To: Design
From: Engineering manager
Subject: Kick-off, low voltage power factor capacitor

Plants that run induction motors pay for reactive current. Their electricians want a fixed power factor capacitor beside each motor, wired in parallel with it behind the plant's own disconnect. We plan 2,000 a year.

**Electrical**
- 2.5 kvar nominal at 480 V, 60 Hz, three-phase. Supplies can deliver 10 kA into a short circuit.
- Short-circuit protection in every line. Someone walking past must see which phase has tripped, with the unit closed.
- After switch-off it must fall below 50 V within 60 s, unaided.
- Own losses no more than 6 W.
- Between phases, and from live parts to earthed metal, at least 8 mm through air and 12.7 mm over surfaces.

**Site**
- Outdoors without shelter, rain included: IP23.
- Floor or wall mounting on pads and frames already drilled for 3/8 in bolts. Two bolt columns stand 299 mm apart; wall frames have a vertical pitch of 106 mm.
- The supply rises from below in 1 in liquid-tight flexible conduit: three copper lines and an earth, 14 to 6 AWG.
- No more than 400 mm wide, 450 mm high and 150 mm deep from the wall, conduit fitting included. One person carries and hangs it: 8 kg at most.

**Service**
- Opening must need a tool, but only ordinary hand tools.
- Tripped protection or a failed capacitor must be replaceable without disturbing the supply wires. A failure in one phase must not scrap the capacitors of the others.

We are a medium-sized electrical equipment maker with machining, sheet metal, finishing and assembly in house. Regular suppliers cover castings, plastics, extrusions, rubber, pressings, springs, turned parts and catalogue electrical components.

## Design

**What 2.5 kvar asks for**

I start with the capacitance. Three equal legs in delta give Q = 3 × 2π × 60 × C × 480², so 2.5 kvar needs 9.6 µF a leg. The line current is 2,500 / (√3 × 480) = 3.0 A. That is small. Spacings, rain and service access will shape this product more than current does.

One three-phase can would be the simplest bank. With the volume of three 51.6 × 100 mm cells, it could be 78 mm across and 131 mm high, which would fit. But a fault in one phase would scrap all three, and the brief rules that out. I take three single-phase film cells, each with a pressure interrupter and an M12 stud underneath. Their terminal posts are 12 mm tall. On 8 mm posts the path from a tab to the earthed lid would be 1.9 mm across the top and 8 mm down, 9.9 mm against the 12.7 mm you ask for over surfaces. At 12 mm it is 13.9 mm.

Each cell gets a 270 kilohm resistor across its own terminals, on the cell side of the protection, so a tripped line can't cut it off. The time constant is 270,000 × 9.6 µF = 2.6 s. From the 679 V peak to 50 V takes 2.6 × ln(679/50) = 6.8 s. Each resistor burns 480² / 270,000 = 0.85 W, so I buy 2 W parts.

**Cells below, fuses above and behind**

The bolt columns are 299 mm apart, and the case must stand between them. Three cell feet in a row take 207 mm and the fuse block 114 mm. Side by side that is 321 mm, which is too wide. So the cells stand on the floor and the fuse block hangs above them, on a bracket on the back. The case is 268 mm wide, which leaves 15.5 mm from its side to each bolt's centre.

A cell must still come out past the block. I set the cells forward: the rear of their lid seams is 2 mm ahead of the block's barriers. A cell lifts straight up on its own foot and out over the lower front. Each foot is held by two nuts in front of the can, reached from above. Nothing fixed to the case sits directly above the cell tabs for 50 mm, so a lid that domes to trip its interrupter has room.

**Fuses, terminals and lamps**

I use 10 × 38 mm time-delay cartridges of 6 A, twice the line current, rated for 200 kA. A catalogue holder would save a mould, but I want a supply lug and push-on tabs on one piece of metal, with no extra joints. So I draw a three-pole block in glass-filled flame-retardant PBT, injection moulded with even walls and draft.

The poles are 28 mm apart. That leaves 16 mm between lugs, but the receptacles on neighbouring tabs come within about 6 mm, under the 8 mm limit. Barriers 22 mm high between the poles force the path up and over. They are scooped out at the middle so that fingers can reach the fuses. The holes under the clips and lugs are blind, which keeps solid plastic between live screws and the earthed bracket.

One clip design serves both ends of the fuse: 0.8 mm phosphor bronze, stamped and tinned, with its tabs in the same strip. Supply wires go into tinned aluminium lugs, each clamped through the clip's tail onto a headed brass insert, so the clamping force stays in metal. Moulded cheeks stop a lug turning as its set screw is tightened. The same lug takes the earth wire, on its own stud.

For indication I consider a window over the fuses, but they sit 64 mm behind the cover and would be hard to read. Instead a neon lamp bridges each fuse. An intact fuse shorts it. With one blown, that corner of the delta floats midway between the other two phases, so the lamp sees 480 × √3/2 = 416 V. One lead of each lamp starts at unfused metal, so a 100 kilohm resistor sits directly on each line tab. An earth fault in the lead then draws 277 / 100,000 = 2.8 mA.

**Keeping the rain out of a box that opens**

A flat front door would need a long gasket and a joint along the top, where the rain lands. I make the top and front one L-shaped sheet. It laps the lower front by 20 mm like a shingle, and its skirts hang over the back and sides. The end plates have return flanges behind those skirts. The cover's corners are tack-welded and filled with epoxy sealer. The floor stands 3 mm off the ground and has two 5 mm drains.

Two top screws come out and two front ones are only slackened, because they sit in open slots. The cover lifts 17 mm and draws forward, and a plug releases the lamps.

The conduit comes from below, but a floor entry has no room and a top entry invites water. A bought 90° elbow goes through the right end with a sealing washer and a locknut.

Five watts from 0.35 m² of steel, at about 5 W/m²K, is a rise of 3 K. Its own losses call for no vents, but that sum leaves out the sun, which can heat an unsheltered case far more. The cells' temperature in full sun must still be worked out against their maker's limit; if it is over, the case needs a sun shield or vents.

**Making it**

At 2,000 a year I don't want drawing tools for the case. Back, front pan, ends, cover and bracket are 1.5 mm sheet, laser-cut and bent with one inside radius, with corner reliefs and flanges 16 to 22 mm deep for spot welds. The case and cover are powder-coated, with threads and earth faces masked. Cell feet are stamped from galvanised strip, because they carry the earth path and stay unpainted. The window is moulded polycarbonate. Its gasket and the labels are die-cut, and the lugs are sawn from bar and drilled. Cells, fuses, lamps, resistors, connectors, elbow and fasteners are bought.

**Order of assembly**

1. Press nuts and studs into the sheets; spot-weld bracket, pan and ends to the back; mask and coat.
2. Fit inserts, clips and lugs to the block on the bench, then screw it to its bracket. Fit the earth lug.
3. Push the lamp resistors onto the line tabs. Bolt each cell to its foot, add its discharge resistor, lower it in and fit its nuts.
4. Snap in the lamp socket, lay the wires and push in the fuses.
5. Fit the elbow.
6. Fit lamps, gasket, window and labels to the cover, plug it in and screw it on.

**Check against the brief**

- Output: met at nominal capacitance, 2.50 kvar. Cell tolerance is to be measured.
- 10 kA supply: to be tested on the complete unit. The fuses are rated for 200 kA; a fault current rating for the cells is still to be agreed with their maker.
- Tripped phase visible from outside: to be tested in sunlight. Each phase has its own lamp under the window.
- Discharge: met, 7 s.
- Losses: met, about 5 W (resistors 2.6, cells 1.2, fuses about 1).
- Spacing through air: met at the block and the cells, with about 16 mm over the block's barriers and about 14 mm from a cell's tabs to its lid. Missed in the lamp plug: three phases share a body 13.8 mm wide, so their contacts are less than 7 mm apart. The plug's 600 V rating doesn't supply the missing distance, so before release it must give way to a separate plug for each phase, keyed so that no lamp can report another phase's fuse, and spaced from the others and from the earthed shelf as you ask. I still have to work out where three plugs and their leads go beside the fuse block, since the shelf is only 28 mm wide, and how far their contacts lie from the steel round them. The model doesn't have this change yet: it still shows the shared plug.
- Spacing over surfaces: missed in the lamp plug too. The block meets it, with about 16 mm from a line lug past the block's end to the bracket, and so do the cells, with 13.9 mm from tabs to lid against 12.7 mm.
- IP23: to be tested, with the conduit fitted.
- Bolt patterns: met, on feet and wall flanges, with 10.3 mm holes in columns 299 mm apart and a 106 mm pitch up the wall flanges.
- Conduit and wires: met on size, with a 1 in elbow and 7 mm lug bores for 6 AWG strand of about 4.7 mm; wire pull-out is to be tested.
- Size: met, 347 mm wide over the elbow, with 53 mm in hand for its gland nut, 395 mm high over the screw heads and 132 mm from wall to window.
- Mass: met, 6.85 kg by adding up the pieces.
- Service: met, if the installer lays the supply wires back above the fuse block, out of a lifted cell's way. They stay connected, only the failed cell is replaced, and opening needs a screwdriver or nut driver.
- 2,000 a year: the processes suit it; not costed.

Some weak spots remain. Fuse grip varies with bending tolerance, by my estimate from 6 to 26 N a jaw, so clips need gauging, to a lower limit that a heating test has yet to set. Changing a cell also means pulling off the long delta jumper. The elbow stands in front of the top right wall hole, so that bolt needs a spanner, or the elbow goes on after hanging. The conduit comes down over the right foot and must bend round it, and on a floor mounting round its bolt. The corner seams depend on careful hand sealing, and the cut edges on hand brushing.

design.py (build123d, millimetres) builds the pieces and their assembly, and ends with product, the parts list, where each made piece names the folder of its shop programs. Its other words: joins: how the copies of a body hold; order: each copy with the way it comes from, and how far; show: about six seconds of the product at work; in_place: wound, tied or threaded where it sits; yearly: how many are made in a year; spec: the ratings, loads, sizes and flows of such a product; tools: tool points with their payload; harnesses: wires and cables with their ends, holds and runs, cut to length. Part 1 of 2:

FILE: design.py
"""Fused power factor capacitor, 2.5 kvar, 480 V, three-phase, in a rainproof steel case."""
from math import cos, radians, sin, tan

from build123d import *


# Sheet steel, and the case over its end plates
T, BEND_R = 1.5, 1.5
CORNER = T + BEND_R
EDGE_BREAK = 0.3  # every laser-cut blank is brushed; the break is drawn only where a hand meets it
WIDTH, DEPTH, HEIGHT = 268, 108, 388.5
SIDE, BACK, FRONT = WIDTH / 2, DEPTH / 2, -DEPTH / 2
INNER = SIDE - T
FLOOR = 3  # the floor stands clear of the ground to drain
LAP, RELIEF = 18, 1.5  # spot-welded flanges
SILL, LEDGE = 180, 22  # top of the lower front, and the back's top flange
PANEL = INNER - CORNER - RELIEF
RETURN, END_FRONT, END_TOP = 16, FRONT + 2, HEIGHT - T  # the ends' front and top flanges; the top one is welded under the ledge
SPOT_D, SPOT_DEPTH, SPOT_Z = 6, 0.2, range(26, 400, 100)  # marks of the spot welds
DRAIN_D, DRAINS = 5, [(x, -40) for x in (-80, 80)]
TAB_TIP, TAB_R, BOLT_X, BOLT_D = 162, 6, 149.5, 10.3  # feet and wall flanges, for 3/8 in bolts
FOOT_W = 76
WALL_Y, WALL_Z, WALL_LENGTH, WALL_PITCH = 61.5, 196, 248, 106
CONDUIT_Z, CONDUIT_HOLE, HUB_D = 317, 34.9, 33.4  # 1 in knockout, 1-11.5 NPT
SEAL_T, SEAL_SET = 1.2, 1  # the elbow's washer, free and squeezed

# Cover
SKIRT, COVER_EDGE, SEAM = 17, 160, 0.3
COVER_SIDE, COVER_BACK, COVER_FRONT, COVER_TOP = SIDE + CORNER, BACK + 1 + T, FRONT - T, HEIGHT + T
SCREW_X, SCREW_Y, SCREW_Z, SCREW_HOLE = (-113, 113), 44, 166, 6.6
CLINCH = {4: (5.4, 7.9), 5: (6.4, 8.7)}  # shank and body of the clinch nuts
CLEAR = {3: 3.2, 4: 4.5, 5: 5.5, 12: 13}
STUD_D = 5  # clinch studs
WAVE_T, CONICAL_T, CELL_LOCK_T = 0.5, 1.2, 1  # washers M4, M5 and M12, pressed flat
FILM, LABEL_R = 0.2, 1.5  # three separate self-adhesive labels
WARNING, STRIP, NAMEPLATE = (100, 70), (100, 14), (96, 60)
WARNING_Z, STRIP_Z, NAMEPLATE_Z = 298.5, 256.5, 96

# Lamps in the cover, under their window
WINDOW_X, WINDOW_Z = -103, 235
RIM, CAP, RIM_LIP = (40, 94, 5), (26, 76, 3), 1
CAP_H, CAP_WALL, CAP_DRAFT = 14, 2, 6
GASKET, OPENING = (RIM[0] - 2 * RIM_LIP, RIM[1] - 2 * RIM_LIP, RIM[2] - RIM_LIP), (20, 74, 2)
GASKET_T, GASKET_SET = 2, 1.3  # closed-cell EPDM sponge, free and squeezed
PEGS = [(0, -41.5), (0, 41.5), *[(x, y) for x in (-14.5, 14.5) for y in (-17, 17)]]
PEG_D, PEG_HEAD, PEG_GRIP = 3, (6, 1), GASKET_SET + T  # heads staked behind the cover
PEG_HOLE = 3.8  # leaves room for the coat and for the window's expansion
LAMP_D, LAMP_HOLE, LAMP_Y, LAMP_BODY = 12.5, 12.9, (24, 0, -24), 28  # 1/2 in panel holes once coated
MOUNT, MOUNT_H = (2, 62), 5  # tie mount inside the cover

# Cells, each on its own foot and forward of the fuse block, so that it lifts straight out
CELL_D, CELL_H, CELL_X, CELL_Y = 51.6, 100, (-70, 0, 70), -21  # standard can with an M12 stud
POST_PITCH, POST_H, BLADE_Y, BLADE_H = 22.2, 12, 6, 10  # tall posts keep 12.7 over the surface from tab to lid
BLADE_W, BLADE_T, BLADE_L, DETENT_D, DETENT = 6.3, 0.8, 7.9, 1.8, 4.5  # push-on tabs and their detent holes, IEC 61210
STAND_H, STAND_SPAN, STAND_TIP, STAND_ENDS = 18.5, 15.5, 33.5, (-29.5, 22)
STAND_STUDS = [(-26, -22), (26, -22)]
FLOOR_STUDS = [(cell + x, CELL_Y + y) for cell in CELL_X for x, y in STAND_STUDS]
RESISTOR_D, RESISTOR_L, LEAD_D, BARREL_Z = 5, 15, 0.8, 2.5  # leads are crimped in flag receptacles, above the tab's tip
SLEEVE_D, SLEEVE_ENDS = 5.6, (6, 28)

# Fuse block for 10 x 38 cartridges on its bracket
BLOCK_Z, BRACKET_Y, BRACKET_H, BRACKET_SPAN = 250, 42, 112, 90
EARTH_STUD, FORK_W, FORK_H = (66, 42), 10, 10
TIE, TIE_SLOT, TIE_BAR = (-56, 24), (8, 3), 5
SHELF_X, SHELF_W, SHELF_H, SOCKET_H = -72, 28, 26, 14
SOCKET, SOCKET_HOLE, SOCKET_ENDS = (13.8, 9.6), (14.2, 10), (-14, 10)  # Mini-Fit 2 x 3
BLOCK, DECK, WALL, DRAFT = (89, 108), 12, 2.5, 1
INSERT, PILOT = (6.4, 7, 7.9, 1.1), (2.4, 10)  # body, length, head and its height; hole and depth for the 2.9 screws
POLE = 28  # leaves 16 between the lugs, for 600 V
POLES = (-POLE, 0, POLE)
BARRIER_T, BARRIER_H = 1.8, 22
EAR, BLOCK_SCREWS = (114, 16), [(-50, 0), (50, 0)]
FUSE_D, FUSE_TUBE, FUSE_L, FUSE_CAP = 10.3, 9.7, 38.1, 9.5
CLIP_Y, LUG_Y, TAIL_Y = 14, 30, 37  # from the middle of the fuse: clip screw, lug screw between the tabs, tail screw
CLIP_HOLES = (CLIP_Y, CLEAR[3]), (LUG_Y, CLEAR[5]), (TAIL_Y, CLEAR[3])
NECK_W, TAIL_W, TAIL_ENDS, TAP_X, TAP_H = 5, 12, (23, 42), 9.5, 11
CLIP_T, CLIP_R, CLIP_W, CLIP_AXIS, CLIP_PINCH = BLADE_T, 1.6, 9, 15, 0.5  # each jaw presses with 16 N
CLIP_BASE, CLIP_NECK, CLIP_WRAP, CLIP_LIP, CLIP_FLARE = 5, 4.25, 18, 3, 30
STOP_GAP, STOP_SLOT, STOP_H = 39.2, NECK_W + 1.4, 19
SADDLE_Y, SADDLE_H = 7.5, CLIP_AXIS - FUSE_TUBE / 2 - 0.3
LUG_W, LUG_H, LUG_ENDS = 12, 16, (-6, 20)  # stock bar; takes 14 to 6 AWG
LUG_BORE, LUG_DEPTH, LUG_MOUTH, LUG_BORE_Z, LUG_SCREW, LUG_SCREW_Y = 7, 13, 8.5, 5.5, 6, 13
LUG_POINT = 0.3 * LUG_BORE
LUG_SEAT, CHEEK_H = LUG_W + 0.6, 10  # each lug lies between cheeks that take its set screw's torque

BASE, HANG = (Align.CENTER, Align.CENTER, Align.MIN), (Align.CENTER, Align.CENTER, Align.MAX)


def symmetric(*half):
    return [(-u, v) for u, v in reversed(half)] + list(half)


# Middle lines of the bent sections
M = T / 2
BACK_PLAN = symmetric((INNER - M, BACK - M), (INNER - M, BACK - LAP))
BACK_SIDE = [(BACK - M, FLOOR), (BACK - M, HEIGHT - M), (BACK - LEDGE, HEIGHT - M)]
PAN_SIDE = [(FRONT + M, SILL), (FRONT + M, FLOOR + M), (BACK - T - M, FLOOR + M), (BACK - T - M, FLOOR + LAP)]
PAN_PLAN = symmetric((INNER - M, FRONT + M), (INNER - M, FRONT + LAP))
PAN_FACE = symmetric((INNER - M, FLOOR + M), (INNER - M, FLOOR + LAP))
BACK_LAP_TOP, FRONT_LAP_FOOT, FLOOR_LAP = HEIGHT - CORNER - RELIEF, FLOOR + CORNER + RELIEF, BACK - LAP - RELIEF
END_FACE = [(SIDE - M, LAP), (SIDE - M, M), (TAB_TIP, M)]
TOP_RETURN = [(SIDE - M, END_TOP - LAP), (SIDE - M, END_TOP - M), (SIDE - RETURN, END_TOP - M)]
FRONT_RETURN = [(SIDE - M, 0), (SIDE - M, END_FRONT + M), (SIDE - RETURN, END_FRONT + M)]
TOP_SPAN, FRONT_SPAN = (END_FRONT + CORNER, BACK - CORNER), (SILL + RELIEF, END_TOP - CORNER)
END_PLAN = [(SIDE - M, 0), (SIDE - M, WALL_Y - M), (TAB_TIP, WALL_Y - M)]
COVER_PROFILE = [(COVER_FRONT + M, COVER_EDGE), (COVER_FRONT + M, COVER_TOP - M),
                 (COVER_BACK - M, COVER_TOP - M), (COVER_BACK - M, COVER_TOP - SKIRT)]
COVER_FACE = symmetric((COVER_SIDE - M, COVER_TOP - M), (COVER_SIDE - M, COVER_TOP - SKIRT))
COVER_PLAN = symmetric((COVER_SIDE - M, COVER_FRONT + M), (COVER_SIDE - M, COVER_FRONT + SKIRT))
STAND_FACE = symmetric((STAND_SPAN, STAND_H - M), (STAND_SPAN, M), (STAND_TIP, M))
BRACKET_PLAN = symmetric((BRACKET_SPAN, BRACKET_Y + M), (BRACKET_SPAN, BACK - T - M), (BRACKET_SPAN + LAP, BACK - T - M))
FORK_Z = BRACKET_H / 2 + CORNER - M
FORK_SIDE = [(BRACKET_Y + M, FORK_Z - LAP), (BRACKET_Y + M, FORK_Z), (BRACKET_Y - FORK_H, FORK_Z)]
FORK_SPANS = [(x, x + FORK_W) for x in (EARTH_STUD[0] - LUG_SEAT / 2 - FORK_W, EARTH_STUD[0] + LUG_SEAT / 2)]
SHELF_SIDE = [(BRACKET_Y + M, LAP - FORK_Z), (BRACKET_Y + M, -FORK_Z), (BRACKET_Y - SHELF_H, -FORK_Z)]
SHELF_SPAN = SHELF_X - SHELF_W / 2, SHELF_X + SHELF_W / 2
JAW_X = (FUSE_D + CLIP_T) / 2 / cos(radians(CLIP_WRAP)) - CLIP_PINCH
JAW_H = (JAW_X - CLIP_NECK) / tan(radians(CLIP_WRAP))
CLIP_FACE = symmetric((CLIP_BASE, CLIP_T / 2), (CLIP_NECK, CLIP_AXIS - JAW_H), (JAW_X, CLIP_AXIS), (CLIP_NECK, CLIP_AXIS + JAW_H),
                      (CLIP_NECK + CLIP_LIP * sin(radians(CLIP_FLARE)), CLIP_AXIS + JAW_H + CLIP_LIP * cos(radians(CLIP_FLARE))))
CLIP_RADII = [CLIP_R, FUSE_D / 2, *[CLIP_R] * 4, FUSE_D / 2, CLIP_R]
TAB_FACE = symmetric((TAP_X, CLIP_T / 2), (TAP_X, TAP_H))


def bent(plane, line, start, end, t=T, radii=None):
    """Sheet bent along a middle line on a plane, from start to end along the plane's normal."""
    with BuildPart(mode=Mode.PRIVATE) as sheet:
        with BuildSketch(plane.offset(start)):
            for side in (Side.LEFT, Side.RIGHT):
                with BuildLine():
                    FilletPolyline(line, radius=[r + t / 2 for r in radii or [BEND_R] * (len(line) - 2)])
                    offset(amount=t / 2, side=side)
                make_face()
        extrude(amount=end - start, dir=plane.z_dir)
    return sheet.part


def cut_edges(sheet):
    """The edges where a sheet's cut outline meets its two sides."""
    cuts = sheet.faces().filter_by(lambda f: 2 * f.area < T * f.outer_wire().length)
    edges = [edge for face in cuts for edge in face.edges()]
    return ShapeList(edge for edge in edges if edges.count(edge) == 1)


def make_back():
    with BuildPart() as back:
        add(bent(Plane.XY, BACK_PLAN, FLOOR, BACK_LAP_TOP))
        add(bent(Plane.YZ, BACK_SIDE, -PANEL, PANEL))
        with Locations((0, BACK - LEDGE, HEIGHT)):  # the ledge laps the ends' top flanges
            Box(2 * (SIDE - CORNER), LEDGE - CORNER - SEAM, T, align=(Align.CENTER, Align.MIN, Align.MAX))
        with Locations([(x, SCREW_Y, HEIGHT) for x in SCREW_X]):
            Hole(CLINCH[5][0] / 2, T)
    return back.part


def floor_corners():
    """The floor runs out to the upright laps, past the ends of its own flanges."""
    with BuildSketch(mode=Mode.PRIVATE) as corners:
        with PolarLocations(FLOOR_LAP + RELIEF, 2, 90):
            Rectangle(BACK - T - CORNER - SEAM - FLOOR_LAP - RELIEF, 2 * (INNER - T - SEAM), align=(Align.MIN, Align.CENTER))
    return corners.sketch


def make_front_pan():
    """The lower front and the floor."""
    with BuildPart() as pan:
        add(bent(Plane.YZ, PAN_SIDE, -PANEL, PANEL))
        add(bent(Plane.XY, PAN_PLAN, FRONT_LAP_FOOT, SILL))
        add(bent(Plane.XZ, PAN_FACE, -FLOOR_LAP, FLOOR_LAP))
        with BuildSketch(Plane.XY.offset(FLOOR)):
            add(floor_corners())
        extrude(amount=T)
        with Locations(Plane.XZ.offset(-FRONT)), Locations([(x, SCREW_Z) for x in SCREW_X]):
            Hole(CLINCH[5][0] / 2, T)
        with Locations(FLOOR_STUDS):
            Hole(STUD_D / 2)
        with Locations(DRAINS):
            Hole(DRAIN_D / 2)
    return pan.part


def end_wall():
    """An end between its bends, cut back above the sill for the front flange."""
    with BuildSketch(mode=Mode.PRIVATE) as wall:
        with Locations((0, FLOOR)):
            Rectangle(DEPTH, END_TOP - CORNER - FLOOR, align=(Align.CENTER, Align.MIN))
        fillet(wall.vertices().group_by(Axis.Y)[0], CORNER)
        with Locations((END_FRONT + CORNER, SILL)):
            Rectangle(LAP, HEIGHT, align=(Align.MAX, Align.MIN), mode=Mode.SUBTRACT)
            Rectangle(2 * RELIEF, RELIEF, align=(Align.CENTER, Align.MIN), mode=Mode.SUBTRACT)
    return wall.sketch


def end_plate():
    """An end with its foot, its wall flange and two return flanges."""
    with BuildPart(mode=Mode.PRIVATE) as tabs:
        add(bent(Plane.XZ, END_FACE, -FOOT_W / 2, FOOT_W / 2))
        add(bent(Plane.XY, END_PLAN, WALL_Z - WALL_LENGTH / 2, WALL_Z + WALL_LENGTH / 2))
        fillet(tabs.edges().group_by(Axis.X)[-1].group_by(SortBy.LENGTH)[0], TAB_R)
        chamfer(cut_edges(tabs), EDGE_BREAK)
    with BuildPart(mode=Mode.PRIVATE) as end:
        with BuildSketch(Plane.YZ.offset(INNER)):
            add(end_wall())
        extrude(amount=T)
        add(bent(Plane.XZ, TOP_RETURN, -TOP_SPAN[1], -TOP_SPAN[0]))
        add(bent(Plane.XY, FRONT_RETURN, *FRONT_SPAN))
        chamfer(cut_edges(end).filter_by(lambda e: e.center().Z < COVER_EDGE or e.center().Y > BACK - M), EDGE_BREAK)
        add(tabs.part)
        with Locations((BOLT_X, 0, T)):
            Hole(BOLT_D / 2, T)
        with Locations(Plane.XZ.offset(-WALL_Y) * Pos(BOLT_X, WALL_Z)), GridLocations(0, WALL_PITCH, 1, 3):
            Hole(BOLT_D / 2, T)
        chamfer(end.edges().filter_by(lambda e: e.is_closed), EDGE_BREAK)
        with Locations(Plane.YZ.offset(SIDE)), Locations([(BACK - LAP / 2, z) for z in SPOT_Z]):
            Hole(SPOT_D / 2, SPOT_DEPTH)
    return end.part


def make_left_end():
    return mirror(end_plate(), Plane.YZ)


def make_right_end():
    with BuildPart() as end:
        add(end_plate())
        with Locations(Plane.YZ.offset(SIDE) * Pos(0, CONDUIT_Z)):
            Hole(CONDUIT_HOLE / 2, T)
    return end.part


def make_cover():
    """With the top screws out and the front ones slackened, it lifts off with its lamps."""
    with BuildPart() as cover:
        add(bent(Plane.XZ, COVER_FACE, CORNER - COVER_BACK, -COVER_FRONT - CORNER))
        add(bent(Plane.XY, COVER_PLAN, COVER_EDGE, COVER_TOP - CORNER))
        with BuildSketch(Plane.YZ):  # the side skirts meet in a mitre
            with Locations((COVER_FRONT + CORNER, COVER_TOP - CORNER)):
                Rectangle(3 * SKIRT, SEAM, rotation=-45)
        extrude(amount=COVER_SIDE, both=True, mode=Mode.SUBTRACT)
        add(bent(Plane.YZ, COVER_PROFILE, CORNER - COVER_SIDE, COVER_SIDE - CORNER))
        with BuildSketch(Plane.XY.offset(COVER_TOP - SKIRT)):  # at the rear they meet in a half lap
            with Locations((0, COVER_BACK - M)):
                Rectangle(2 * (COVER_SIDE - T - SEAM), T)
            with Locations(symmetric((COVER_SIDE - M, COVER_BACK - M))):
                Rectangle(T, CORNER, align=(Align.CENTER, Align.MAX))
        extrude(amount=SKIRT - CORNER - SEAM)
        chamfer(cut_edges(cover).filter_by(lambda e: e.center().Z < COVER_TOP - SKIRT + SEAM), EDGE_BREAK)
        with Locations([(x, SCREW_Y, COVER_TOP) for x in SCREW_X]):
            Hole(SCREW_HOLE / 2, T)
        with BuildSketch(Plane.XZ.offset(-FRONT)):
            add(cover_openings())
        extrude(amount=T, mode=Mode.SUBTRACT)
    return cover.part


def ball_corner():
    """What fills a corner of the roof between three bends."""
    with BuildPart(mode=Mode.PRIVATE) as corner:
        Sphere(CORNER)
        Sphere(BEND_R, mode=Mode.SUBTRACT)
        Box(SKIRT, SKIRT, SKIRT, align=Align.MIN, mode=Mode.INTERSECT)
    return corner.part


def make_front_seal():
    # The mitre is tack-welded, and filled flush with seam sealer in place of a full weld
    with BuildPart() as seal:
        add(ball_corner())
        with BuildSketch(Plane.XZ.offset(-BEND_R - M)):
            with BuildLine():
                Line((SEAM, SEAM), (CORNER - SKIRT, CORNER - SKIRT))
            trace(line_width=SEAM)
        extrude(amount=M - 0.1, both=True)
    return seal.part


def make_right_seal():
    """Seam sealer over the corner and down the tack-welded seam."""
    with BuildPart() as seal:
        add(ball_corner())
        with BuildSketch():
            Circle(CORNER)
            Polygon((0, 0), (CORNER, CORNER - M), (BEND_R - SEAM, CORNER), align=None)
            Rectangle(SKIRT, SKIRT, align=Align.MIN, mode=Mode.INTERSECT)
            Rectangle(BEND_R, BEND_R, align=Align.MIN, mode=Mode.SUBTRACT)
        extrude(amount=CORNER - SKIRT + EDGE_BREAK)
        add(AT_RIGHT_SEAL.inverse() * make_cover(), mode=Mode.SUBTRACT)
    return seal.part


def make_left_seal():
    return mirror(make_right_seal(), Plane.YZ)


def cover_openings():
    """Holes for the lamps and the window's pegs, and the two open screw slots."""
    with BuildSketch(mode=Mode.PRIVATE) as openings:
        with Locations((WINDOW_X, WINDOW_Z)):
            with Locations([(0, y) for y in LAMP_Y]):
                Circle(LAMP_HOLE / 2)
            with Locations(PEGS):
                Circle(PEG_HOLE / 2)
        with Locations([(x, COVER_EDGE) for x in SCREW_X]):
            SlotCenterToCenter(2 * (SCREW_Z - COVER_EDGE), SCREW_HOLE, rotation=90)
    return openings.sketch


def make_cell_foot():
    with BuildPart() as foot:
        add(bent(Plane.XZ, STAND_FACE, -STAND_ENDS[1], -STAND_ENDS[0]))
        Hole(CLEAR[12] / 2)
        with Locations(STAND_STUDS):
            Hole(SCREW_HOLE / 2)
    return foot.part


def bracket_openings():
    """Holes for the block's nuts and the earth stud, and a bar for a cable tie."""
    with BuildSketch(mode=Mode.PRIVATE) as openings:
        with Locations(BLOCK_SCREWS):
            Circle(CLINCH[4][0] / 2)
        with Locations(EARTH_STUD):
            Circle(STUD_D / 2)
        with Locations(TIE), GridLocations(TIE_BAR + TIE_SLOT[1], 0, 2, 1):
            SlotOverall(*TIE_SLOT, rotation=90)
    return openings.sketch


def make_block_bracket():
    with BuildPart() as bracket:
        add(bent(Plane.XY, BRACKET_PLAN, -BRACKET_H / 2, BRACKET_H / 2))
        for span in FORK_SPANS:  # cheeks for the earth lug
            add(bent(Plane.YZ, FORK_SIDE, *span))
        add(bent(Plane.YZ, SHELF_SIDE, *SHELF_SPAN))  # shelf for the lamps' socket
        with Locations((SHELF_X, BRACKET_Y - SOCKET_H, -FORK_Z)):
            Box(*SOCKET_HOLE, T, mode=Mode.SUBTRACT)
        with BuildSketch(Plane.XZ.offset(-BRACKET_Y)):
            add(bracket_openings())
        extrude(amount=-T, mode=Mode.SUBTRACT)
    return bracket.part


def make_window(staked=True):
    head_d, head_h = PEG_HEAD
    peg = PEG_GRIP if staked else PEG_GRIP + 1.5 * PEG_D
    with BuildPart() as window:
        with BuildSketch():
            RectangleRounded(*RIM)
        extrude(amount=CAP_WALL, taper=DRAFT)
        with BuildSketch():
            RectangleRounded(*CAP)
        extrude(amount=CAP_H, taper=CAP_DRAFT)
        fillet(window.edges().group_by(Axis.Z)[-1], 1.5)
        with BuildSketch():
            RectangleRounded(CAP[0] - 2 * CAP_WALL, CAP[1] - 2 * CAP_WALL, 2)
        extrude(amount=CAP_H - CAP_WALL, taper=CAP_DRAFT, mode=Mode.SUBTRACT)
        fillet(window.edges(Select.LAST).group_by(Axis.Z)[-1], 0.5)
        fillet(window.edges().filter_by_position(Axis.Z, CAP_WALL - 0.01, CAP_WALL + 0.01), 0.6)
        with BuildSketch(), Locations(PEGS):
            Circle(PEG_D / 2)
        extrude(amount=-peg, taper=DRAFT)
        fillet(window.edges().filter_by(lambda e: e.is_closed).group_by(Axis.Z)[-1], 0.5)
        with BuildSketch():  # the lip lands on the cover and sets the gasket's squeeze
            RectangleRounded(*RIM)
            RectangleRounded(*GASKET, mode=Mode.SUBTRACT)
        extrude(amount=-GASKET_SET)
        if staked:
            with Locations(Pos(Z=-peg)), Locations(PEGS):
                Cylinder(head_d / 2, head_h, align=HANG)
    return window.part


def make_window_gasket():
    with BuildPart() as gasket:
        with BuildSketch():
            RectangleRounded(*GASKET)
            RectangleRounded(*OPENING, mode=Mode.SUBTRACT)
            with Locations(PEGS):
                Circle(PEG_D / 2, mode=Mode.SUBTRACT)
        extrude(amount=GASKET_T)
    return gasket.part


def make_label(size):
    with BuildPart() as label:
        with BuildSketch():
            RectangleRounded(*size, LABEL_R)
        extrude(amount=FILM)
    return label.part


def make_fuse_block():
    insert_d, insert_l, head_d, head_h = INSERT
    inserts, screws = [(x, LUG_Y) for x in POLES], [(x, y) for x in POLES for y in (CLIP_Y, -CLIP_Y, -TAIL_Y)]
    with BuildPart() as block:
        with BuildSketch():
            RectangleRounded(*BLOCK, 3)
        extrude(amount=DECK, taper=DRAFT)
        with BuildSketch():
            RectangleRounded(*EAR, 4)
        extrude(amount=WALL, taper=DRAFT)
        with BuildSketch():
            RectangleRounded(BLOCK[0] - 2 * WALL, BLOCK[1] - 2 * WALL, 1.5)
        extrude(amount=DECK - WALL, taper=DRAFT, mode=Mode.SUBTRACT)
        fillet(block.edges(Select.LAST).group_by(Axis.Z)[-1], 1)
        with BuildSketch(Plane.XY.offset(DECK)):  # barriers beside each pole
            with GridLocations(POLE, 0, 4, 1):
                Rectangle(BARRIER_T, BLOCK[1] - 2 * WALL)
        extrude(amount=BARRIER_H, taper=DRAFT)
        stops = [(0, way * (STOP_GAP + BARRIER_T) / 2) for way in (-1, 1)]  # they stop the fuse's ends and key the clip's neck
        cheeks = [(0, LUG_Y + LUG_ENDS[1] - 4)]
        for spots, slot, height in ((stops, STOP_SLOT, STOP_H), (cheeks, LUG_SEAT, CHEEK_H)):
            with BuildSketch(Plane.XY.offset(DECK)), Locations(spots):
                Rectangle(3 * POLE, BARRIER_T)
                with GridLocations(POLE, 0, 3, 1):
                    Rectangle(slot, BARRIER_T, mode=Mode.SUBTRACT)
            extrude(amount=height, taper=DRAFT)
        with BuildSketch(Plane.XY.offset(DECK)), GridLocations(POLE, 2 * SADDLE_Y, 3, 2):  # saddles behind each fuse
            Rectangle(FUSE_D, BARRIER_T)
        extrude(amount=SADDLE_H, taper=DRAFT)
        for spots, radius, length in ((inserts, insert_d, insert_l + 1), (screws, 3.2, DECK - WALL)):  # blind bosses
            with BuildSketch(Plane.XY.offset(DECK - WALL)), Locations(spots):
                Circle(radius)
            extrude(amount=-length, taper=DRAFT)
        for face in block.faces().filter_by(Plane.XY).sort_by(SortBy.AREA)[-2:]:  # roots on both sides of the deck
            fillet([edge for root in face.inner_wires() for edge in root.edges()], 0.6)
        with Locations((0, 0, DECK + BARRIER_H)):  # finger room at the middle of the fuses
            Cylinder(FUSE_L / 2 - FUSE_CAP, BLOCK[0], rotation=(0, 90, 0), mode=Mode.SUBTRACT)
        with Locations(Pos(Z=DECK)), Locations(inserts):
            CounterBoreHole(insert_d / 2, head_d / 2, head_h, insert_l + 1)
        with BuildSketch(Plane.XY.offset(DECK)), Locations(screws):
            Circle(PILOT[0] / 2)
        extrude(amount=-PILOT[1], taper=0.6, mode=Mode.SUBTRACT)
        with Locations(BLOCK_SCREWS):
            Hole(CLEAR[4] / 2)
    return block.part


def clip_tail():
    """The flat of a clip, from its jaws to its tabs and lug."""
    with BuildSketch(mode=Mode.PRIVATE) as tail:
        with Locations((0, (CLIP_Y + LUG_Y) / 2)):
            Rectangle(NECK_W, LUG_Y - CLIP_Y)
        with Locations((0, sum(TAIL_ENDS) / 2)):
            RectangleRounded(TAIL_W, TAIL_ENDS[1] - TAIL_ENDS[0], 1)
    return tail.sketch


def make_fuse_clip():
    """Two jaws, as bent before the fuse's cap spreads them, in one piece with two push-on tabs."""
    with BuildPart() as clip:
        add(bent(Plane.XZ.offset(-LUG_Y), TAB_FACE, -BLADE_W / 2, BLADE_W / 2, CLIP_T, [CLIP_R] * 2))
        chamfer(clip.edges().group_by(Axis.Z)[-1].filter_by(Axis.X), 1)
        with Locations(Plane.YZ * Pos(LUG_Y, TAP_H - DETENT)):
            Hole(DETENT_D / 2)
        add(bent(Plane.XZ.offset(-CLIP_Y), CLIP_FACE, -CLIP_W / 2, CLIP_W / 2, CLIP_T, CLIP_RADII))
        extrude(clip_tail(), CLIP_T)
        for y, size in CLIP_HOLES:
            with Locations((0, y)):
                Hole(size / 2, CLIP_T)
    return clip.part


def make_lug():
    with BuildPart() as lug:
        with Locations((0, sum(LUG_ENDS) / 2)):
            Box(LUG_W, LUG_ENDS[1] - LUG_ENDS[0], LUG_H, align=BASE)
        Hole(CLEAR[5] / 2)
        with Locations(Pos(0, LUG_ENDS[1], LUG_BORE_Z) * Rot(X=-90)):
            CounterSinkHole(LUG_BORE / 2, LUG_MOUTH / 2, LUG_DEPTH, 90)
            with Locations(Pos(Z=-LUG_DEPTH)):
                Cone(0, LUG_BORE / 2, LUG_POINT, align=HANG, mode=Mode.SUBTRACT)
        with Locations((0, LUG_SCREW_Y, LUG_H)):
            Hole(LUG_SCREW / 2, LUG_H - LUG_BORE_Z)
    return lug.part


# Bought parts
def make_conduit_elbow():
    """Liquid-tight conduit elbow without its gland nut."""
    # The 1 in NPT hub points to -x
    stations = [(4, 0, 90), (19, -1.5, 120), (26.5, -8.5, 150), (29, -18, 180)]
    planes = [Plane(Pos(x, 0, z) * Rot(Y=angle)) for x, z, angle in stations]
    body_d, flats, bore, flange_d, collar_d, gland_d, pitch = 32, 29, 24, 40, 41, 39.5, 1.6
    crests = [(gland_d / 2 - 0.9 * (k % 2 == 0), 7 + k * pitch / 2) for k in range(13)]
    with BuildPart() as elbow:
        with BuildSketch(*planes):
            Circle(body_d / 2)
            Rectangle(body_d, flats, mode=Mode.INTERSECT)
        loft(ruled=True)
        with BuildSketch(*planes[1:3]), Locations((-1.2, 0)):  # raised pad on the heel
            Circle(body_d / 2)
            Rectangle(body_d, flats - 2, mode=Mode.INTERSECT)
        loft(ruled=True)
        with BuildSketch(Plane.XZ):  # curved spanner pads on both cheeks
            with BuildLine():
                ThreePointArc((2, 0), (22, -5), (29, -20))
            trace(line_width=12)
        extrude(amount=flats / 2 + 0.7, both=True)
        with Locations(Plane.YZ):
            Cylinder(flange_d / 2, stations[0][0], align=BASE)
            Cylinder(HUB_D / 2, 14, align=HANG)
        with Locations(planes[-1]):
            Cylinder(collar_d / 2, 7, align=BASE)
        rims = elbow.edges().filter_by(GeomType.CIRCLE).filter_by(lambda e: e.radius >= flange_d / 2 - 0.01).group_by(SortBy.RADIUS)
        fillet([rims[0].sort_by(Axis.X)[-1], rims[1].sort_by(Axis.Z)[-1]], 2)
        with BuildSketch(Plane(planes[-1].origin, x_dir=(1, 0, 0), z_dir=(0, 1, 0))):
            Polygon((0, crests[0][1]), *crests, (0, crests[-1][1]), align=None)
        revolve(axis=Axis(planes[-1].origin, (0, 0, 1)))
        with BuildSketch(planes[0].offset(-20), *planes, planes[-1].offset(20)):
            Circle(bore / 2)
        loft(ruled=True, mode=Mode.SUBTRACT)
    return elbow.part


def make_locknut():
    with BuildPart() as nut:
        with BuildSketch():
            Circle(20)
            with PolarLocations(20, 6):
                Rectangle(5, 7)
            Circle(HUB_D / 2, mode=Mode.SUBTRACT)
        extrude(amount=4.5)
    return nut.part


def make_capacitor():
    with BuildPart() as cell:
        Cylinder(CELL_D / 2, CELL_H, align=BASE)
        fillet(cell.edges().sort_by(Axis.Z)[0], 2)
        Cylinder(6, 16, align=HANG)
        with Locations((0, 0, CELL_H)):
            Cylinder(CELL_D / 2 + 1.2, 3, align=HANG)  # rolled seam of the lid
            with GridLocations(POST_PITCH, 0, 2, 1):
                Cylinder(9, POST_H, align=BASE)
                Box(BLADE_W, 2 * BLADE_Y, POST_H + BLADE_T, align=BASE)
                with GridLocations(0, BLADE_Y, 1, 3):
                    Box(BLADE_W, BLADE_T, POST_H + BLADE_H, align=BASE)
                with Locations(Pos(Z=POST_H + BLADE_H - DETENT) * Rot(X=90)):
                    Hole(DETENT_D / 2)
    return cell.part


def make_receptacle():
    """A flag receptacle about the tip of its tab."""
    with BuildPart() as flag:
        with Locations(Pos(Z=-BLADE_L)):
            Box(7.5, 2.4, BLADE_L + BARREL_Z, align=BASE)
        Box(BLADE_W, BLADE_T, BLADE_L, align=HANG, mode=Mode.SUBTRACT)
        with Locations(Plane.YZ * Pos(0, BARREL_Z)):
            Cylinder(1.5, 7.5)
            Hole(LEAD_D / 2)
    return flag.part


def make_discharge_resistor():
    """Its leads loop round into the receptacles on both posts of a cell."""
    with BuildPart() as resistor:
        with BuildLine() as leads:
            FilletPolyline(symmetric((POST_PITCH / 2 + 7, -7), (POST_PITCH / 2 + 7, 0), (POST_PITCH / 2 - 3, 0)), radius=2)
        with BuildSketch(Plane(leads.line @ 0, z_dir=leads.line % 0)):
            Circle(LEAD_D / 2)
        sweep()
        with Locations(leads.line @ 0.5):
            Cylinder(RESISTOR_D / 2, RESISTOR_L, rotation=(0, 90, 0))
    return resistor.part


def make_lamp_resistor():
    """The sleeve covers the body and the joint with the wire."""
    with BuildPart() as resistor:
        with Locations(Plane.YZ.offset(SLEEVE_ENDS[0])):
            Cylinder(SLEEVE_D / 2, SLEEVE_ENDS[1] - SLEEVE_ENDS[0], align=BASE)
            Cylinder(LEAD_D / 2, SLEEVE_ENDS[0] + 3, align=HANG)
    return resistor.part


def make_fuse():
    with BuildPart() as fuse:
        Cylinder(FUSE_TUBE / 2, FUSE_L)
        with Locations([(0, 0, way * (FUSE_L - FUSE_CAP) / 2) for way in (-1, 1)]):
            Cylinder(FUSE_D / 2, FUSE_CAP)
    return fuse.part


def barbs(hole):
    """Two catches behind a sheet."""
    with BuildPart(mode=Mode.PRIVATE) as catches:
        with BuildSketch(Plane.XZ):
            Polygon(symmetric((hole / 2 - 1, -T - 8), (hole / 2 + 0.5, -T)), align=None)
        extrude(amount=1.5, both=True)
    return catches.part


def make_lamp():
    with BuildPart() as lamp:
        Cylinder(6.5, 7, align=BASE)
        fillet(lamp.edges().sort_by(Axis.Z)[-1], 4)
        Cylinder(7.3, 2, align=BASE)
        Cylinder(LAMP_D / 2, LAMP_BODY, align=HANG)
        add(barbs(LAMP_HOLE))
    return lamp.part


def make_lamp_socket():
    with BuildPart() as socket:
        Box(SOCKET[0] + 2.6, SOCKET[1] + 2.6, SOCKET_ENDS[1], align=BASE)
        with Locations(Pos(Z=1)):
            Box(SOCKET[0] + 0.2, SOCKET[1] + 0.2, SOCKET_ENDS[1], align=BASE, mode=Mode.SUBTRACT)
        Box(*SOCKET, -SOCKET_ENDS[0], align=HANG)
        add(barbs(SOCKET_HOLE[0]))
    return socket.part


def make_tie_mount():
    with BuildPart() as mount:
        Box(28, 28, 1.5, align=BASE)
        Box(6, 10, MOUNT_H, align=BASE)
        with Locations(Pos(Z=1.5)):
            Box(6, 5.5, 2, align=BASE, mode=Mode.SUBTRACT)
    return mount.part


def make_cover_screw():
    with BuildPart() as screw:
        Cylinder(5.5, 1, align=BASE)
        with BuildSketch():
            RegularPolygon(4, 6, major_radius=False)
        extrude(amount=5)
        chamfer(screw.edges().group_by(Axis.Z)[-1], 0.4)
        with Locations((0, 0, 5)):
            Box(1.4, 10, 2.2, align=HANG, mode=Mode.SUBTRACT)
        Cylinder(2.5, 10, align=HANG)
    return screw.part


def make_screw(d, length):
    head_d, head_h = {2.9: (5.5, 2.4), 4: (8, 3.1), 5: (9.5, 3.7)}[d]
    with BuildPart() as screw:
        Cylinder(head_d / 2, head_h, align=BASE)
        fillet(screw.edges().sort_by(Axis.Z)[-1], head_h / 2)
        Cylinder(d / 2, length, align=HANG)
    return screw.part


def make_pin(d, length, align=BASE):
    with BuildPart() as pin:
        Cylinder(d / 2, length, align=align)
    return pin.part


def make_ring(bore, outside, length):
    with BuildPart() as ring:
        Cylinder(outside / 2, length, align=BASE)
        Hole(bore / 2)
    return ring.part


def make_nut(d, flats, height, flange=0):
    with BuildPart() as nut:
        if flange:
            Cylinder(flange / 2, 1, align=BASE)
        with BuildSketch():
            RegularPolygon(flats / 2, 6, major_radius=False)
        extrude(amount=height)
        Hole(d / 2)
    return nut.part


def make_clinch_nut(d):
    with BuildPart() as nut:
        Cylinder(CLINCH[d][1] / 2, 2, align=BASE)
        Cylinder(CLINCH[d][0] / 2, 0.9, align=HANG)
        Hole(d / 2)
    return nut.part


def make_insert():
    """The head takes the lug's clamping force, so that none passes through plastic."""
    body_d, length, head_d, head_h = INSERT
    with BuildPart() as insert:
        Cylinder(body_d / 2, length, align=HANG)
        Cylinder(head_d / 2, head_h, align=HANG)
        Hole(2.5)
    return insert.part


def facing_front(x, y, z):
    return Pos(x, y, z) * Rot(X=90)

FLIP = Rot(X=180)
AT_WINDOW = facing_front(WINDOW_X, COVER_FRONT, WINDOW_Z)
AT_MOUNT = AT_WINDOW * Pos(*MOUNT, -T) * FLIP
AT_FRONT_SEALS = [Pos(x, COVER_FRONT + CORNER, COVER_TOP - CORNER) * Rot(Z=-90) * turn
                  for x, turn in ((SIDE, Rot()), (-SIDE, Rot(Y=-90) * FLIP))]
AT_LEFT_SEAL, AT_RIGHT_SEAL = (Pos(x, COVER_BACK - CORNER, COVER_TOP - CORNER) for x in (-SIDE, SIDE))
AT_BLOCK = facing_front(0, BRACKET_Y, BLOCK_Z)
AT_EARTH = AT_BLOCK * Pos(*EARTH_STUD)
AT_SOCKET = Pos(SHELF_X, BRACKET_Y - SOCKET_H, BLOCK_Z - FORK_Z + M)
AT_CONDUIT = Pos(SIDE, 0, CONDUIT_Z)
AT_CELLS = [Pos(x, CELL_Y, FLOOR + T + STAND_H) for x in CELL_X]
AT_BLADES = [at * Pos(Z=CELL_H + POST_H + BLADE_H) for at in AT_CELLS]
AT_CLIPS = [AT_BLOCK * Pos(x, 0, DECK) * Rot(Z=turn) for turn in (0, 180) for x in POLES]  # three line, three load
AT_LUGS = [at * Pos(0, LUG_Y, CLIP_T) for at in AT_CLIPS[:3]]
AT_TAPS = [at * Pos(-TAP_X, LUG_Y, TAP_H) * Rot(Z=90) for at in AT_CLIPS[:3]]
AT_FUSES = [AT_BLOCK * Pos(x, 0, DECK + CLIP_AXIS) * Rot(X=90) for x in POLES]
AT_SCREWS = [AT_BLOCK * Pos(x, y, WALL) for x, y in BLOCK_SCREWS]

if __name__ == "__main__":
    cover_screw, lug, clip, clip_screw = make_cover_screw(), make_lug(), make_fuse_clip(), make_screw(2.9, 9.5)
    clinch_4, clinch_5, receptacle = make_clinch_nut(4), make_clinch_nut(5), make_receptacle()
    assembly = Compound(children=[
        Location() * make_back(),  # Back-1
        Location() * make_front_pan(),  # Front pan-1
        Location() * make_left_end(),  # Left end-1
        Location() * make_right_end(),  # Right end-1
        Location() * make_cover(),  # Cover-1
        Pos(Z=BLOCK_Z) * make_block_bracket(),  # Block bracket-1
        *[at * make_front_seal() for at in AT_FRONT_SEALS],  # Front corner seal
        AT_LEFT_SEAL * make_left_seal(),  # Left rear seal-1
        AT_RIGHT_SEAL * make_right_seal(),  # Right rear seal-1
        *[Pos(x, SCREW_Y, HEIGHT - T) * FLIP * clinch_5 for x in SCREW_X],  # Clinch nut M5
        *[facing_front(x, FRONT + T, SCREW_Z) * FLIP * clinch_5 for x in SCREW_X],  # Clinch nut M5
        *[Pos(x, SCREW_Y, COVER_TOP) * cover_screw for x in SCREW_X],  # Cover screw
        *[facing_front(x, COVER_FRONT, SCREW_Z) * cover_screw for x in SCREW_X],  # Cover screw
        AT_WINDOW * Pos(Z=(GASKET_SET - GASKET_T) / 2) * make_window_gasket(),  # Window gasket-1
        AT_WINDOW * Pos(Z=GASKET_SET) * make_window(),  # Window-1
        facing_front(0, COVER_FRONT, WARNING_Z) * make_label(WARNING),  # Warning label-1
        facing_front(0, COVER_FRONT, STRIP_Z) * make_label(STRIP),  # Outdoor label-1
        facing_front(0, FRONT, NAMEPLATE_Z) * make_label(NAMEPLATE),  # Nameplate-1
        AT_CONDUIT * Pos(X=SEAL_SET) * make_conduit_elbow(),  # Conduit elbow-1
        AT_CONDUIT * Rot(Y=90) * make_ring(HUB_D, 39.5, SEAL_T),  # Elbow seal-1
        AT_CONDUIT * Pos(X=-T) * Rot(Y=-90) * make_locknut(),  # Locknut-1
        *[at * Pos(Z=-STAND_H) * make_cell_foot() for at in AT_CELLS],  # Cell foot
        *[Pos(x, y, FLOOR) * make_pin(STUD_D, 12) for x, y in FLOOR_STUDS],  # Floor stud
        *[Pos(x, y, FLOOR + 2 * T) * make_nut(5, 8, 5, 11.8) for x, y in FLOOR_STUDS],  # Flange nut
        *[at * make_capacitor() for at in AT_CELLS],  # Capacitor
        *[at * Pos(post * POST_PITCH / 2, -BLADE_Y) * receptacle for at in AT_BLADES for post in (-1, 1)],  # Receptacle
        *[at * Pos(0, -BLADE_Y, BARREL_Z) * make_discharge_resistor() for at in AT_BLADES],  # Discharge resistor
        *[at * Pos(Z=-T) * FLIP * make_ring(13, 20.5, CELL_LOCK_T) for at in AT_CELLS],  # Lock washer M12
        *[at * Pos(Z=-T - CELL_LOCK_T) * FLIP * make_nut(12, 18, 10.8) for at in AT_CELLS],  # Nut M12
        AT_BLOCK * make_fuse_block(),  # Fuse block-1
        *[AT_BLOCK * Pos(x, y, -T) * FLIP * clinch_4 for x, y in BLOCK_SCREWS],  # Clinch nut M4
        *[at * Pos(Z=-CLIP_T) * make_insert() for at in AT_LUGS],  # Insert M5
        *[at * clip for at in AT_CLIPS],  # Fuse clip
        *[at * Pos(0, CLIP_Y, CLIP_T) * clip_screw for at in AT_CLIPS],  # Clip screw
        *[at * Pos(0, TAIL_Y, CLIP_T) * clip_screw for at in AT_CLIPS[3:]],  # Clip screw
        *[at * make_fuse() for at in AT_FUSES],  # Fuse
        *[at * lug for at in AT_LUGS],  # Line lug
        AT_EARTH * lug,  # Earth lug-1
        AT_EARTH * Pos(Z=-T) * make_pin(STUD_D, 25),  # Earth stud-1
        *[at * Pos(0, LUG_SCREW_Y, LUG_H + 4) * make_pin(LUG_SCREW, 12, HANG) for at in (*AT_LUGS, AT_EARTH)],  # Set screw
        *[at * Pos(Z=LUG_H) * make_ring(5.3, 11, CONICAL_T) for at in (*AT_LUGS, AT_EARTH)],  # Conical washer
        AT_EARTH * Pos(Z=LUG_H + CONICAL_T) * make_nut(5, 8, 4.7),  # Nut M5-1
        *[at * Pos(Z=LUG_H + CONICAL_T) * make_screw(5, 25) for at in AT_LUGS],  # Lug screw
        *[at * receptacle for at in AT_TAPS],  # Receptacle
        *[at * Pos(Z=BARREL_Z) * make_lamp_resistor() for at in AT_TAPS],  # Lamp resistor
        AT_SOCKET * make_lamp_socket(),  # Lamp socket-1
        *[AT_WINDOW * Pos(0, y) * make_lamp() for y in LAMP_Y],  # Lamp
        AT_MOUNT * make_tie_mount(),  # Tie mount-1
        *[at * make_ring(4.3, 9, WAVE_T) for at in AT_SCREWS],  # Wave washer
        *[at * Pos(Z=WAVE_T) * make_screw(4, 8) for at in AT_SCREWS],  # Screw M4
    ])

UP, DOWN, LEFT, RIGHT, FORE, AFT = [0, 0, 1], [0, 0, -1], [-1, 0, 0], [1, 0, 0], [0, -1, 0], [0, 1, 0]
GREY, SEALER_GREY = "#a9adb1 paint", "#a9adb1 plastic"


def copies(name, *numbers):
    return [f"{name}-{n}" for n in numbers or [1]]


def put(names, way, travel=25):
    return {"put": names, "from": way, "travel": travel}


def made(folder, material, finish, **more):
    return {"folder": folder, "material": material, "finish": finish, **more}


def thread(male, d, pitch, to):
    return [{"male": male, "d": d, "pitch": pitch, "from": [0, 0, 0], "to": to}]


def spot(at, *offset):
    return [round(v, 2) for v in (at * Pos(*offset)).position]


def phase_steps(n):
    """The resistors are crimped and the cell is bolted to its foot on the bench."""
    tap, bleeder, cell = f"tap {n}", f"bleeder {n}", f"cell {n}"
    return [
        {"group": tap, "steps": [{"put": [f"Lamp resistor-{n}"]}, put([f"Receptacle-{n + 6}"], DOWN)]},
        put([f"@{tap}"], FORE),
        {"group": cell, "steps": [
            {"put": [f"Cell foot-{n}"]}, put([f"Capacitor-{n}"], UP), put([f"Lock washer M12-{n}"], DOWN), put([f"Nut M12-{n}"], DOWN),
            {"group": bleeder, "steps": [
                {"put": [f"Discharge resistor-{n}"]},
                *[{"put": [f"Receptacle-{k}"], "path": [[x, 0, 0], [0, 10, 0]]} for k, x in ((2 * n - 1, 7.2), (2 * n, -7.2))]]},
            put([f"@{bleeder}"], UP)]},
        {"put": [f"@{cell}"], "path": [[0, 0, SILL], [0, -DEPTH, 0]]}]


def load_tab(k, side):
    """The left (-1) or right (1) push-on tab behind fuse k; its wire runs down between the barriers."""
    at = spot(AT_CLIPS[k + 3], -side * TAP_X, LUG_Y, TAP_H - 1)
    return {"on": f"Fuse clip-{k + 4}", "by": "flag 6.3", "at": at, "out": DOWN, "row": FORE}


def cell_tab(k, post, blade):
    """The middle (0) or rear (1) tab on the left (-1) or right (1) post of capacitor k."""
    at = spot(AT_BLADES[k], post * POST_PITCH / 2, blade * BLADE_Y, 0)
    return {"on": f"Capacitor-{k + 1}", "by": "spade 6.3", "at": at, "out": UP, "row": RIGHT}


def wire(name, k, start, end, run):
    return {"name": f"{name} {k + 1}", "after": "Lamp socket-1", "ends": {"a": start, "b": end}, "runs": [["a", *run, "b"]],
            "wires": [[f"T{k + 1}", "a.1", "b.1", f"AWG14 600 V {PHASES[k]}", 3]]}


def lamp_wires(line, load):
    """Two wires a phase, from the ends of those names to the two rows of the socket."""
    return [[f"{net}{n}", f"{end}{n}.{pin}", f"socket.{n + row}", f"AWG18 600 V {colour}", 0.001]
            for (net, row), (end, pin) in zip((("R", 0), ("T", 3)), (line, load)) for n, colour in enumerate(PHASES, 1)]


def socket_leads():
    """A resistor sits on each unfused line tab, so that a fault in the lead behind it draws 3 mA from there at most."""
    ends = {"socket": {"on": "Lamp socket-1", "by": "lead", "at": spot(AT_SOCKET, 0, 0, SOCKET_ENDS[0]), "out": DOWN}}
    holds = {"top": {"at": spot(AT_BLOCK, TIE[0], TIE[1] + 24, 8), "along": DOWN},
             "tie": {"tie": "Block bracket-1", "at": spot(AT_BLOCK, *TIE, 4), "along": DOWN},
             "foot": {"at": spot(AT_SOCKET, 22, 0, -36), "along": LEFT}}
    runs = [{"via": ["top", 26, "tie", 145, spot(AT_SOCKET, 18, 4, 0), spot(AT_SOCKET, 40, 4, -22), "foot"], "cover": "sleeve"}, ["foot", 36, "socket"]]
    for k, (line, load) in enumerate(((45, 65), (75, 80), (110, 105))):
        resistor, tab = f"resistor{k + 1}", f"tab{k + 1}"
        ends[resistor] = {"on": f"Lamp resistor-{k + 1}", "by": "solder", "at": spot(AT_TAPS[k], SLEEVE_ENDS[1], 0, BARREL_Z), "out": UP}
        ends[tab] = load_tab(k, -1)
        runs += [[resistor, line, "top"], [tab, load, "foot"]]
    return {"name": "Socket leads", "after": "Lamp socket-1", "ends": ends, "holds": holds, "runs": runs,
            "wires": lamp_wires(("resistor", 1), ("tab", 1))}


def lamp_leads():
    """The lamps' own leads, tied to the cover; a sleeved loop lets it be drawn forward and unplugged."""
    ends = {f"lamp{n}": {"on": f"Lamp-{n}", "by": "lead", "at": spot(AT_WINDOW, 0, y, -LAMP_BODY), "out": AFT, "row": RIGHT, "pitch": 4}
            for n, y in enumerate(LAMP_Y, 1)}
    ends["socket"] = {"on": "Lamp socket-1", "by": "Mini-Fit 2x3", "at": spot(AT_SOCKET, 0, 0, SOCKET_ENDS[1]), "out": UP, "row": RIGHT,
                      "fitted_in_place": True}
    tie = {"tie": "Tie mount-1", "at": spot(AT_MOUNT, 0, 0, MOUNT_H + 5), "along": UP}
    runs = [[f"lamp{n}", length, "tie"] for n, length in enumerate((62, 90, 125), 1)]
    runs.append({"via": ["tie", 230, "socket"], "cover": "sleeve"})
    return {"name": "Lamp leads", "ends": ends, "holds": {"tie": tie}, "runs": runs, "wires": lamp_wires(("lamp", 1), ("lamp", 2))}


PHASES = ("brown", "orange", "yellow")
THREE, PAIRS, SIX = (1, 2, 3), (1, 1, 2, 2, 3, 3), (1, 2, 3, 4, 5, 6)
SEALS = copies("Front corner seal", 1, 2) + ["Left rear seal-1", "Right rear seal-1"]
product = {
    "name": "Fused power factor capacitor, 2.5 kvar, 480 V, three-phase",
    "yearly": 2000,
    "pieces": {
        "Back": made("back", "steel DC01", GREY),
        "Front pan": made("front_pan", "steel DC01", GREY),
        "Left end": made("left_end", "steel DC01", GREY),
        "Right end": made("right_end", "steel DC01", GREY),
        "Cover": made("cover", "steel DC01", GREY),
        "Front corner seal": made("front_seal", "cast epoxy", SEALER_GREY),
        "Left rear seal": made("left_seal", "cast epoxy", SEALER_GREY),
        "Right rear seal": made("right_seal", "cast epoxy", SEALER_GREY),
        "Block bracket": made("block_bracket", "galvanised steel DX51D", GREY),  # the masked earth face keeps its zinc
        "Cell foot": made("cell_foot", "galvanised steel DX51D", "zinc steel"),
        "Window": made("window", "PC V0", "clear", set=True),  # the grade is UV-stabilised
        "Window gasket": made("window_gasket", "foam", "black rubber"),  # the grade is closed-cell EPDM sponge
        "Warning label": made("warning_label", "polyester film", "#f07820 plastic"),
        "Outdoor label": made("outdoor_label", "polyester film", "#a0a29e plastic"),
        "Nameplate": made("nameplate", "polyester film", "#4a4e60 plastic"),
        "Fuse block": made("fuse_block", "PBT-GF30 V0", "black plastic"),
        "Fuse clip": made("fuse_clip", "phosphor bronze", "tin", flexible=True),
        "Line lug": made("lug", "aluminium 6061-T6", "tin"),
        "Earth lug": made("lug", "aluminium 6061-T6", "tin"),
        "Capacitor": {"bought": "self-healing film capacitor 9.6 uF 480 V AC 0.4 W with pressure interrupter, can 51.6 x 100, 12 mm posts",
                      "finish": "aluminium", "grams": 250, "threads": thread(True, 12, 1.75, [0, 0, -16])},
        "Discharge resistor": {"bought": "metal oxide resistor 270k 2 W 750 V", "finish": "#7090b0 paint", "grams": 1},
        "Fuse": {"bought": "time-delay cartridge fuse 10x38 6 A 600 V 200 kA", "finish": "white plastic", "grams": 8},
        "Lamp": {"bought": "snap-in neon lamp 480 V 0.5 W with series resistor and leads", "finish": "#7a1420 plastic", "grams": 6},
        "Lamp resistor": {"bought": "flameproof metal oxide resistor 100k 2 W 750 V, sleeved", "finish": "black plastic", "grams": 1.5},
        "Receptacle": {"bought": "flag receptacle 6.3 x 0.8, push-on clip", "material": "brass C260", "finish": "tin", "grams": 0.8},
        "Lamp socket": {"bought": "Mini-Fit 2x3 panel socket 600 V 9 A", "material": "PA6 V0", "finish": "white plastic", "grams": 3},
        "Tie mount": {"bought": "self-adhesive cable tie mount 28 x 28", "material": "PA6", "finish": "white plastic", "grams": 2},
        "Conduit elbow": {"bought": "liquid-tight conduit elbow 90 degrees, 1 in NPT", "material": "malleable iron", "finish": "zinc steel",
                          "grams": 210, "threads": thread(True, HUB_D, 2.209, [-14, 0, 0])},
        "Elbow seal": {"bought": "conduit sealing washer 1 in", "material": "rubber CR", "finish": "black rubber"},
        "Locknut": {"bought": "conduit locknut 1 in", "finish": "zinc steel", "grams": 17, "threads": thread(False, HUB_D, 2.209, [0, 0, 4.5])},
        "Cover screw": {"bought": "slotted hexagon washer head screw M5x10, serrated", "finish": "zinc steel", "grams": 4,
                        "threads": thread(True, 5, 0.8, [0, 0, -10])},
        "Wave washer": {"bought": "DIN137 M4"},
        "Conical washer": {"bought": "conical spring washer DIN 6796 5.3 x 11", "finish": "zinc steel", "grams": 0.7},
        "Lock washer M12": {"bought": "serrated lock washer DIN 6798 A 13", "finish": "zinc steel", "grams": 1.5},
        "Clinch nut M4": {"bought": "CLINCH M4"},
        "Clinch nut M5": {"bought": "CLINCH M5"},
        "Floor stud": {"bought": "STUD M5x12"},
        "Earth stud": {"bought": "STUD M5x25"},
        "Flange nut": {"bought": "serrated flange nut DIN 6923 M5", "finish": "zinc steel", "grams": 1.8, "threads": thread(False, 5, 0.8, [0, 0, 5])},
        "Nut M5": {"bought": "ISO4032 M5"},
        "Nut M12": {"bought": "ISO4032 M12"},
